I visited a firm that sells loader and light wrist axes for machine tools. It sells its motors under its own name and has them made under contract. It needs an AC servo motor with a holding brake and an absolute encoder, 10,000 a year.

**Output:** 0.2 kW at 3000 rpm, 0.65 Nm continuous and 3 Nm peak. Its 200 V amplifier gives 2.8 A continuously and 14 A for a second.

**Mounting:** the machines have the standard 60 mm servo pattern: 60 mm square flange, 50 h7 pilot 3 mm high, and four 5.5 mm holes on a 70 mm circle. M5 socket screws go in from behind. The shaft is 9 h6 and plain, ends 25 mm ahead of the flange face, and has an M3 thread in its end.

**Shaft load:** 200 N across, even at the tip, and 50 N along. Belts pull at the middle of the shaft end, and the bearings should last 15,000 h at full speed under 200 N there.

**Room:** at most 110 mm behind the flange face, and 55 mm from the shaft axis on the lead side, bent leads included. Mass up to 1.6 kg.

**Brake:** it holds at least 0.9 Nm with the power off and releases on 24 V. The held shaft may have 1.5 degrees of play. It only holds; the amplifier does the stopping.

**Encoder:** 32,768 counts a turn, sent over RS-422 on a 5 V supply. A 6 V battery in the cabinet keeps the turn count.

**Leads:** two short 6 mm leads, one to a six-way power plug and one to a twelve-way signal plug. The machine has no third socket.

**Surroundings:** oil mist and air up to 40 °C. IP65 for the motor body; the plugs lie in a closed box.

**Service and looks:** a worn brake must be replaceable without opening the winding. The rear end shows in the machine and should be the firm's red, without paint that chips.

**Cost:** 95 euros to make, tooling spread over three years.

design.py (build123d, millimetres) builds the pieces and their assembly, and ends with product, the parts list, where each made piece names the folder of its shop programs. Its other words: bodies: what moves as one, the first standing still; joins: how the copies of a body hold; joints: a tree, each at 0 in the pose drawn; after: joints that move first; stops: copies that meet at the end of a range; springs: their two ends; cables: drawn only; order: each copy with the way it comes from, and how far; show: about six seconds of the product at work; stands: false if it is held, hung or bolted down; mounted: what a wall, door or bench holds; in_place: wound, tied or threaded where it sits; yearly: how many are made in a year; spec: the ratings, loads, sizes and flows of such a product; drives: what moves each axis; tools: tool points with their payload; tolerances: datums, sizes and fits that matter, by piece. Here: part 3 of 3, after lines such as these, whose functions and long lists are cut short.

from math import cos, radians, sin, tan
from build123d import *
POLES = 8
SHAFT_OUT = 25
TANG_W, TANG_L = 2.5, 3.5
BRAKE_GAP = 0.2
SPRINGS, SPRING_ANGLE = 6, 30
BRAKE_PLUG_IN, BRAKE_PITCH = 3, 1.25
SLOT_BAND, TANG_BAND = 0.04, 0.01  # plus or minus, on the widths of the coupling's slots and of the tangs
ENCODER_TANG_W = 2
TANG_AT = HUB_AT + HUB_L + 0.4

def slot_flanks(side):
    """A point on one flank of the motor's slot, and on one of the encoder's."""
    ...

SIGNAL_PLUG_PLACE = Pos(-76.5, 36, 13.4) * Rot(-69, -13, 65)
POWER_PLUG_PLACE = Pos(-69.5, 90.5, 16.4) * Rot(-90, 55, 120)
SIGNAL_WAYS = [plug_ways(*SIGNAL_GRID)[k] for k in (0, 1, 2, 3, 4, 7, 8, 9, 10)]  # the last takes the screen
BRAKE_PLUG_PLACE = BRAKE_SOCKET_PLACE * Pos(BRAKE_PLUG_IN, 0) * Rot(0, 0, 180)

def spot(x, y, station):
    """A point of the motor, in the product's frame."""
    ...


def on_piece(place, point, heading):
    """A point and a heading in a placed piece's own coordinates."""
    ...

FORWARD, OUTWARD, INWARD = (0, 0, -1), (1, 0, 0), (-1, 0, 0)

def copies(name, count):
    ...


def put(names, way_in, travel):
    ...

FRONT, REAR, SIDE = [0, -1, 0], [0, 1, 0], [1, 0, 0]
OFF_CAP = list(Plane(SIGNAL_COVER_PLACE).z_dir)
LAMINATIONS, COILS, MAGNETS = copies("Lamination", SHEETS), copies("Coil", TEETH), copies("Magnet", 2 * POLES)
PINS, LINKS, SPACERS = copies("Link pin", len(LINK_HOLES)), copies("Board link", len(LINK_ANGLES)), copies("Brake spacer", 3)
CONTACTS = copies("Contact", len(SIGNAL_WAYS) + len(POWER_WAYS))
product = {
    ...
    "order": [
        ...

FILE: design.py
        {"put": COILS, "in_place": "wound"}, put("Thermal switch-1", REAR, 6),
        {"group": "ring", "steps": [{"put": ["End ring-1"]}, put(["Dowel-1", "Dowel-2"], REAR, 12)]},
        put("@ring", FRONT, 15),
        {"group": "rear", "steps": [{"put": ["Rear bracket-1"]}, put(["Dowel-3", "Dowel-4"], FRONT, 8), put("Window bush-1", SIDE, 6), put("Slot sleeve-1", REAR, 18), put("Clocking pin-1", REAR, 18),
                                    put("Earth lug-1", FRONT, 15), put("Earth washer-1", FRONT, 15), put("Earth screw-1", FRONT, 18), put("Wave washer-1", FRONT, 15)]},
        put("@rear", REAR, 15),
        {"group": "rotor", "steps": [
            {"put": ["Shaft-1"]}, put("Rotor core-1", REAR, 58), put("Rotor core-2", REAR, 42),
            put(MAGNETS[:POLES], FRONT, 42), put(MAGNETS[POLES:], REAR, 42),
            *[{"put": [wrap], "in_place": "wound"} for wrap in copies("Magnet wrap", 2)],
            put(["Rear bearing inner-1", "Rear bearing outer-1"], REAR, 24)]},
        put("@rotor", FRONT, 67),
        {"group": "front", "steps": [{"put": ["Front bracket-1"]}, put(["Front bearing inner-1", "Front bearing outer-1"], FRONT, 16), put("Bore ring-1", FRONT, 10), put("O-ring-1", REAR, 8)]},
        put("@front", FRONT, 40),
        put(copies("Tie screw", 4), FRONT, 58), put("Shaft ring-1", FRONT, 30), put("Shaft seal-1", FRONT, 30),
        put("Brake hub-1", REAR, 12),
        {"group": "brake", "steps": [  # built poles up, then gapped and tested on the bench
            {"put": ["Brake body-1"]}, put("Brake coil-1", FRONT, 12), put(["Clocking pin-2", "Brake socket-1"], REAR, 6),
            put(SPACERS, FRONT, 5), put(copies("Brake spring", SPRINGS), FRONT, 18), put("Armature-1", FRONT, 10), put("Brake disc-1", FRONT, 8), put("Brake plate-1", FRONT, 5)]},
        put("@brake", REAR, 14), put(copies("Brake screw", 3), REAR, 28),  # with heat-sink compound in the housing's bore
        put("Brake plug-1", on_piece(BRAKE_PLUG_PLACE, (0, 0, 0), OUTWARD)[1], BRAKE_PLUG_IN + 0.5),
        put("Coupling-1", REAR, 15),
        {"group": "encoder", "steps": [
            {"put": ["Encoder base-1"]},
            put(["Encoder bearing inner-2", "Encoder bearing outer-2"], FRONT, 12), put(["Encoder bearing inner-1", "Encoder bearing outer-1"], FRONT, 8),
            {"group": "detector", "steps": [{"put": ["Detector board-1"]}, put([*LINKS, *PINS], REAR, 5)]},  # soldered from its free underside
            put("@detector", REAR, 5), put("Encoder shaft-1", REAR, 25), put("Code disc-1", REAR, 12), put("Emitter holder-1", REAR, 15),
            {"group": "board", "steps": [{"put": ["Main board-1"]}, put("Emitter-1", FRONT, 5), put(["Lead socket-1", "Sensor socket-1"], REAR, 5)]},
            put("@board", REAR, 10), put(copies("Board screw", 3), REAR, 18)]},
        put("@encoder", REAR, 15), put(copies("Base washer", 3), REAR, 18), put(copies("Base screw", 3), REAR, 25),
        {"group": "cap", "steps": [
            {"put": ["Cap-1"]}, put(copies("Cap limiter", 4), FRONT, 6), put(["Lead ferrule-1", "Signal grommet-1"], OFF_CAP, 5), put("Signal cover-1", OFF_CAP, 12)]},
        put("Cap gasket-1", REAR, 40), put("@cap", REAR, 42), put(copies("Cap screw", 4), REAR, 48),
        {"group": "cover", "steps": [{"put": ["Lead cover-1"]}, put(copies("Cover limiter", 2), [-1, 0, 0], 5)]},
        put("Cover gasket-1", SIDE, 5), put(["Lead ferrule-2", "Power grommet-1"], SIDE, 5), put("@cover", SIDE, 12), put(copies("Cover screw", 2), SIDE, 12),
        put("Label-1", [0, 0, 1], 5),
        put(["Signal plug-1", "Power plug-1"], [0, 0, 1], 40),
        put(CONTACTS[:len(SIGNAL_WAYS)], list(-Plane(SIGNAL_PLUG_PLACE).z_dir), 30), put(CONTACTS[len(SIGNAL_WAYS):], list(-Plane(POWER_PLUG_PLACE).z_dir), 30),
    ],
    "tolerances": {  # the widths that set the coupling's grip, each measured from the flank opposite
        "Coupling": {"datums": slot_flanks(1), "features": [{"at": flank, "place": SLOT_BAND} for flank in slot_flanks(-1)]},
        "Shaft": {"features": [{"at": [0, -TANG_W / 2, TANG_AT + TANG_L / 2], "place": TANG_BAND}]},
        "Encoder shaft": {"features": [{"at": [-ENCODER_TANG_W / 2, 0, TANG_L / 2], "place": TANG_BAND}]},
    },
    "stands": False, "mounted": ["Front bracket-1"],  # four M5 screws hold the flange on the driven machine, which takes the torque and the shaft's load
    "show": [
        {"move": {"brake": BRAKE_GAP}, "seconds": 0.5},
        {"move": {"shaft": 90}, "seconds": 0.8}, {"move": {"shaft": -90}, "seconds": 1},
        {"move": {"shaft": 1080}, "seconds": 3.2, "steady": True},
        {"move": {"brake": 0}, "seconds": 0.5},
    ],
    "spec": {
        "grams": 1400,
        "volts": 200, "watts": 200, "ip": 65,
        "loads": [
            {"on": "Shaft-1", "newtons": 200, "way": [0, 0, -1], "at": spot(0, 0, -SHAFT_OUT)},
            {"on": "Shaft-1", "newtons": 50, "way": REAR, "at": spot(0, 0, -SHAFT_OUT)},
            {"joint": "shaft", "newton_metres": 3}],
        "mates": [["Front bracket-1", "PCD 70"], ["Shaft-1", "M3"]],
    },
}
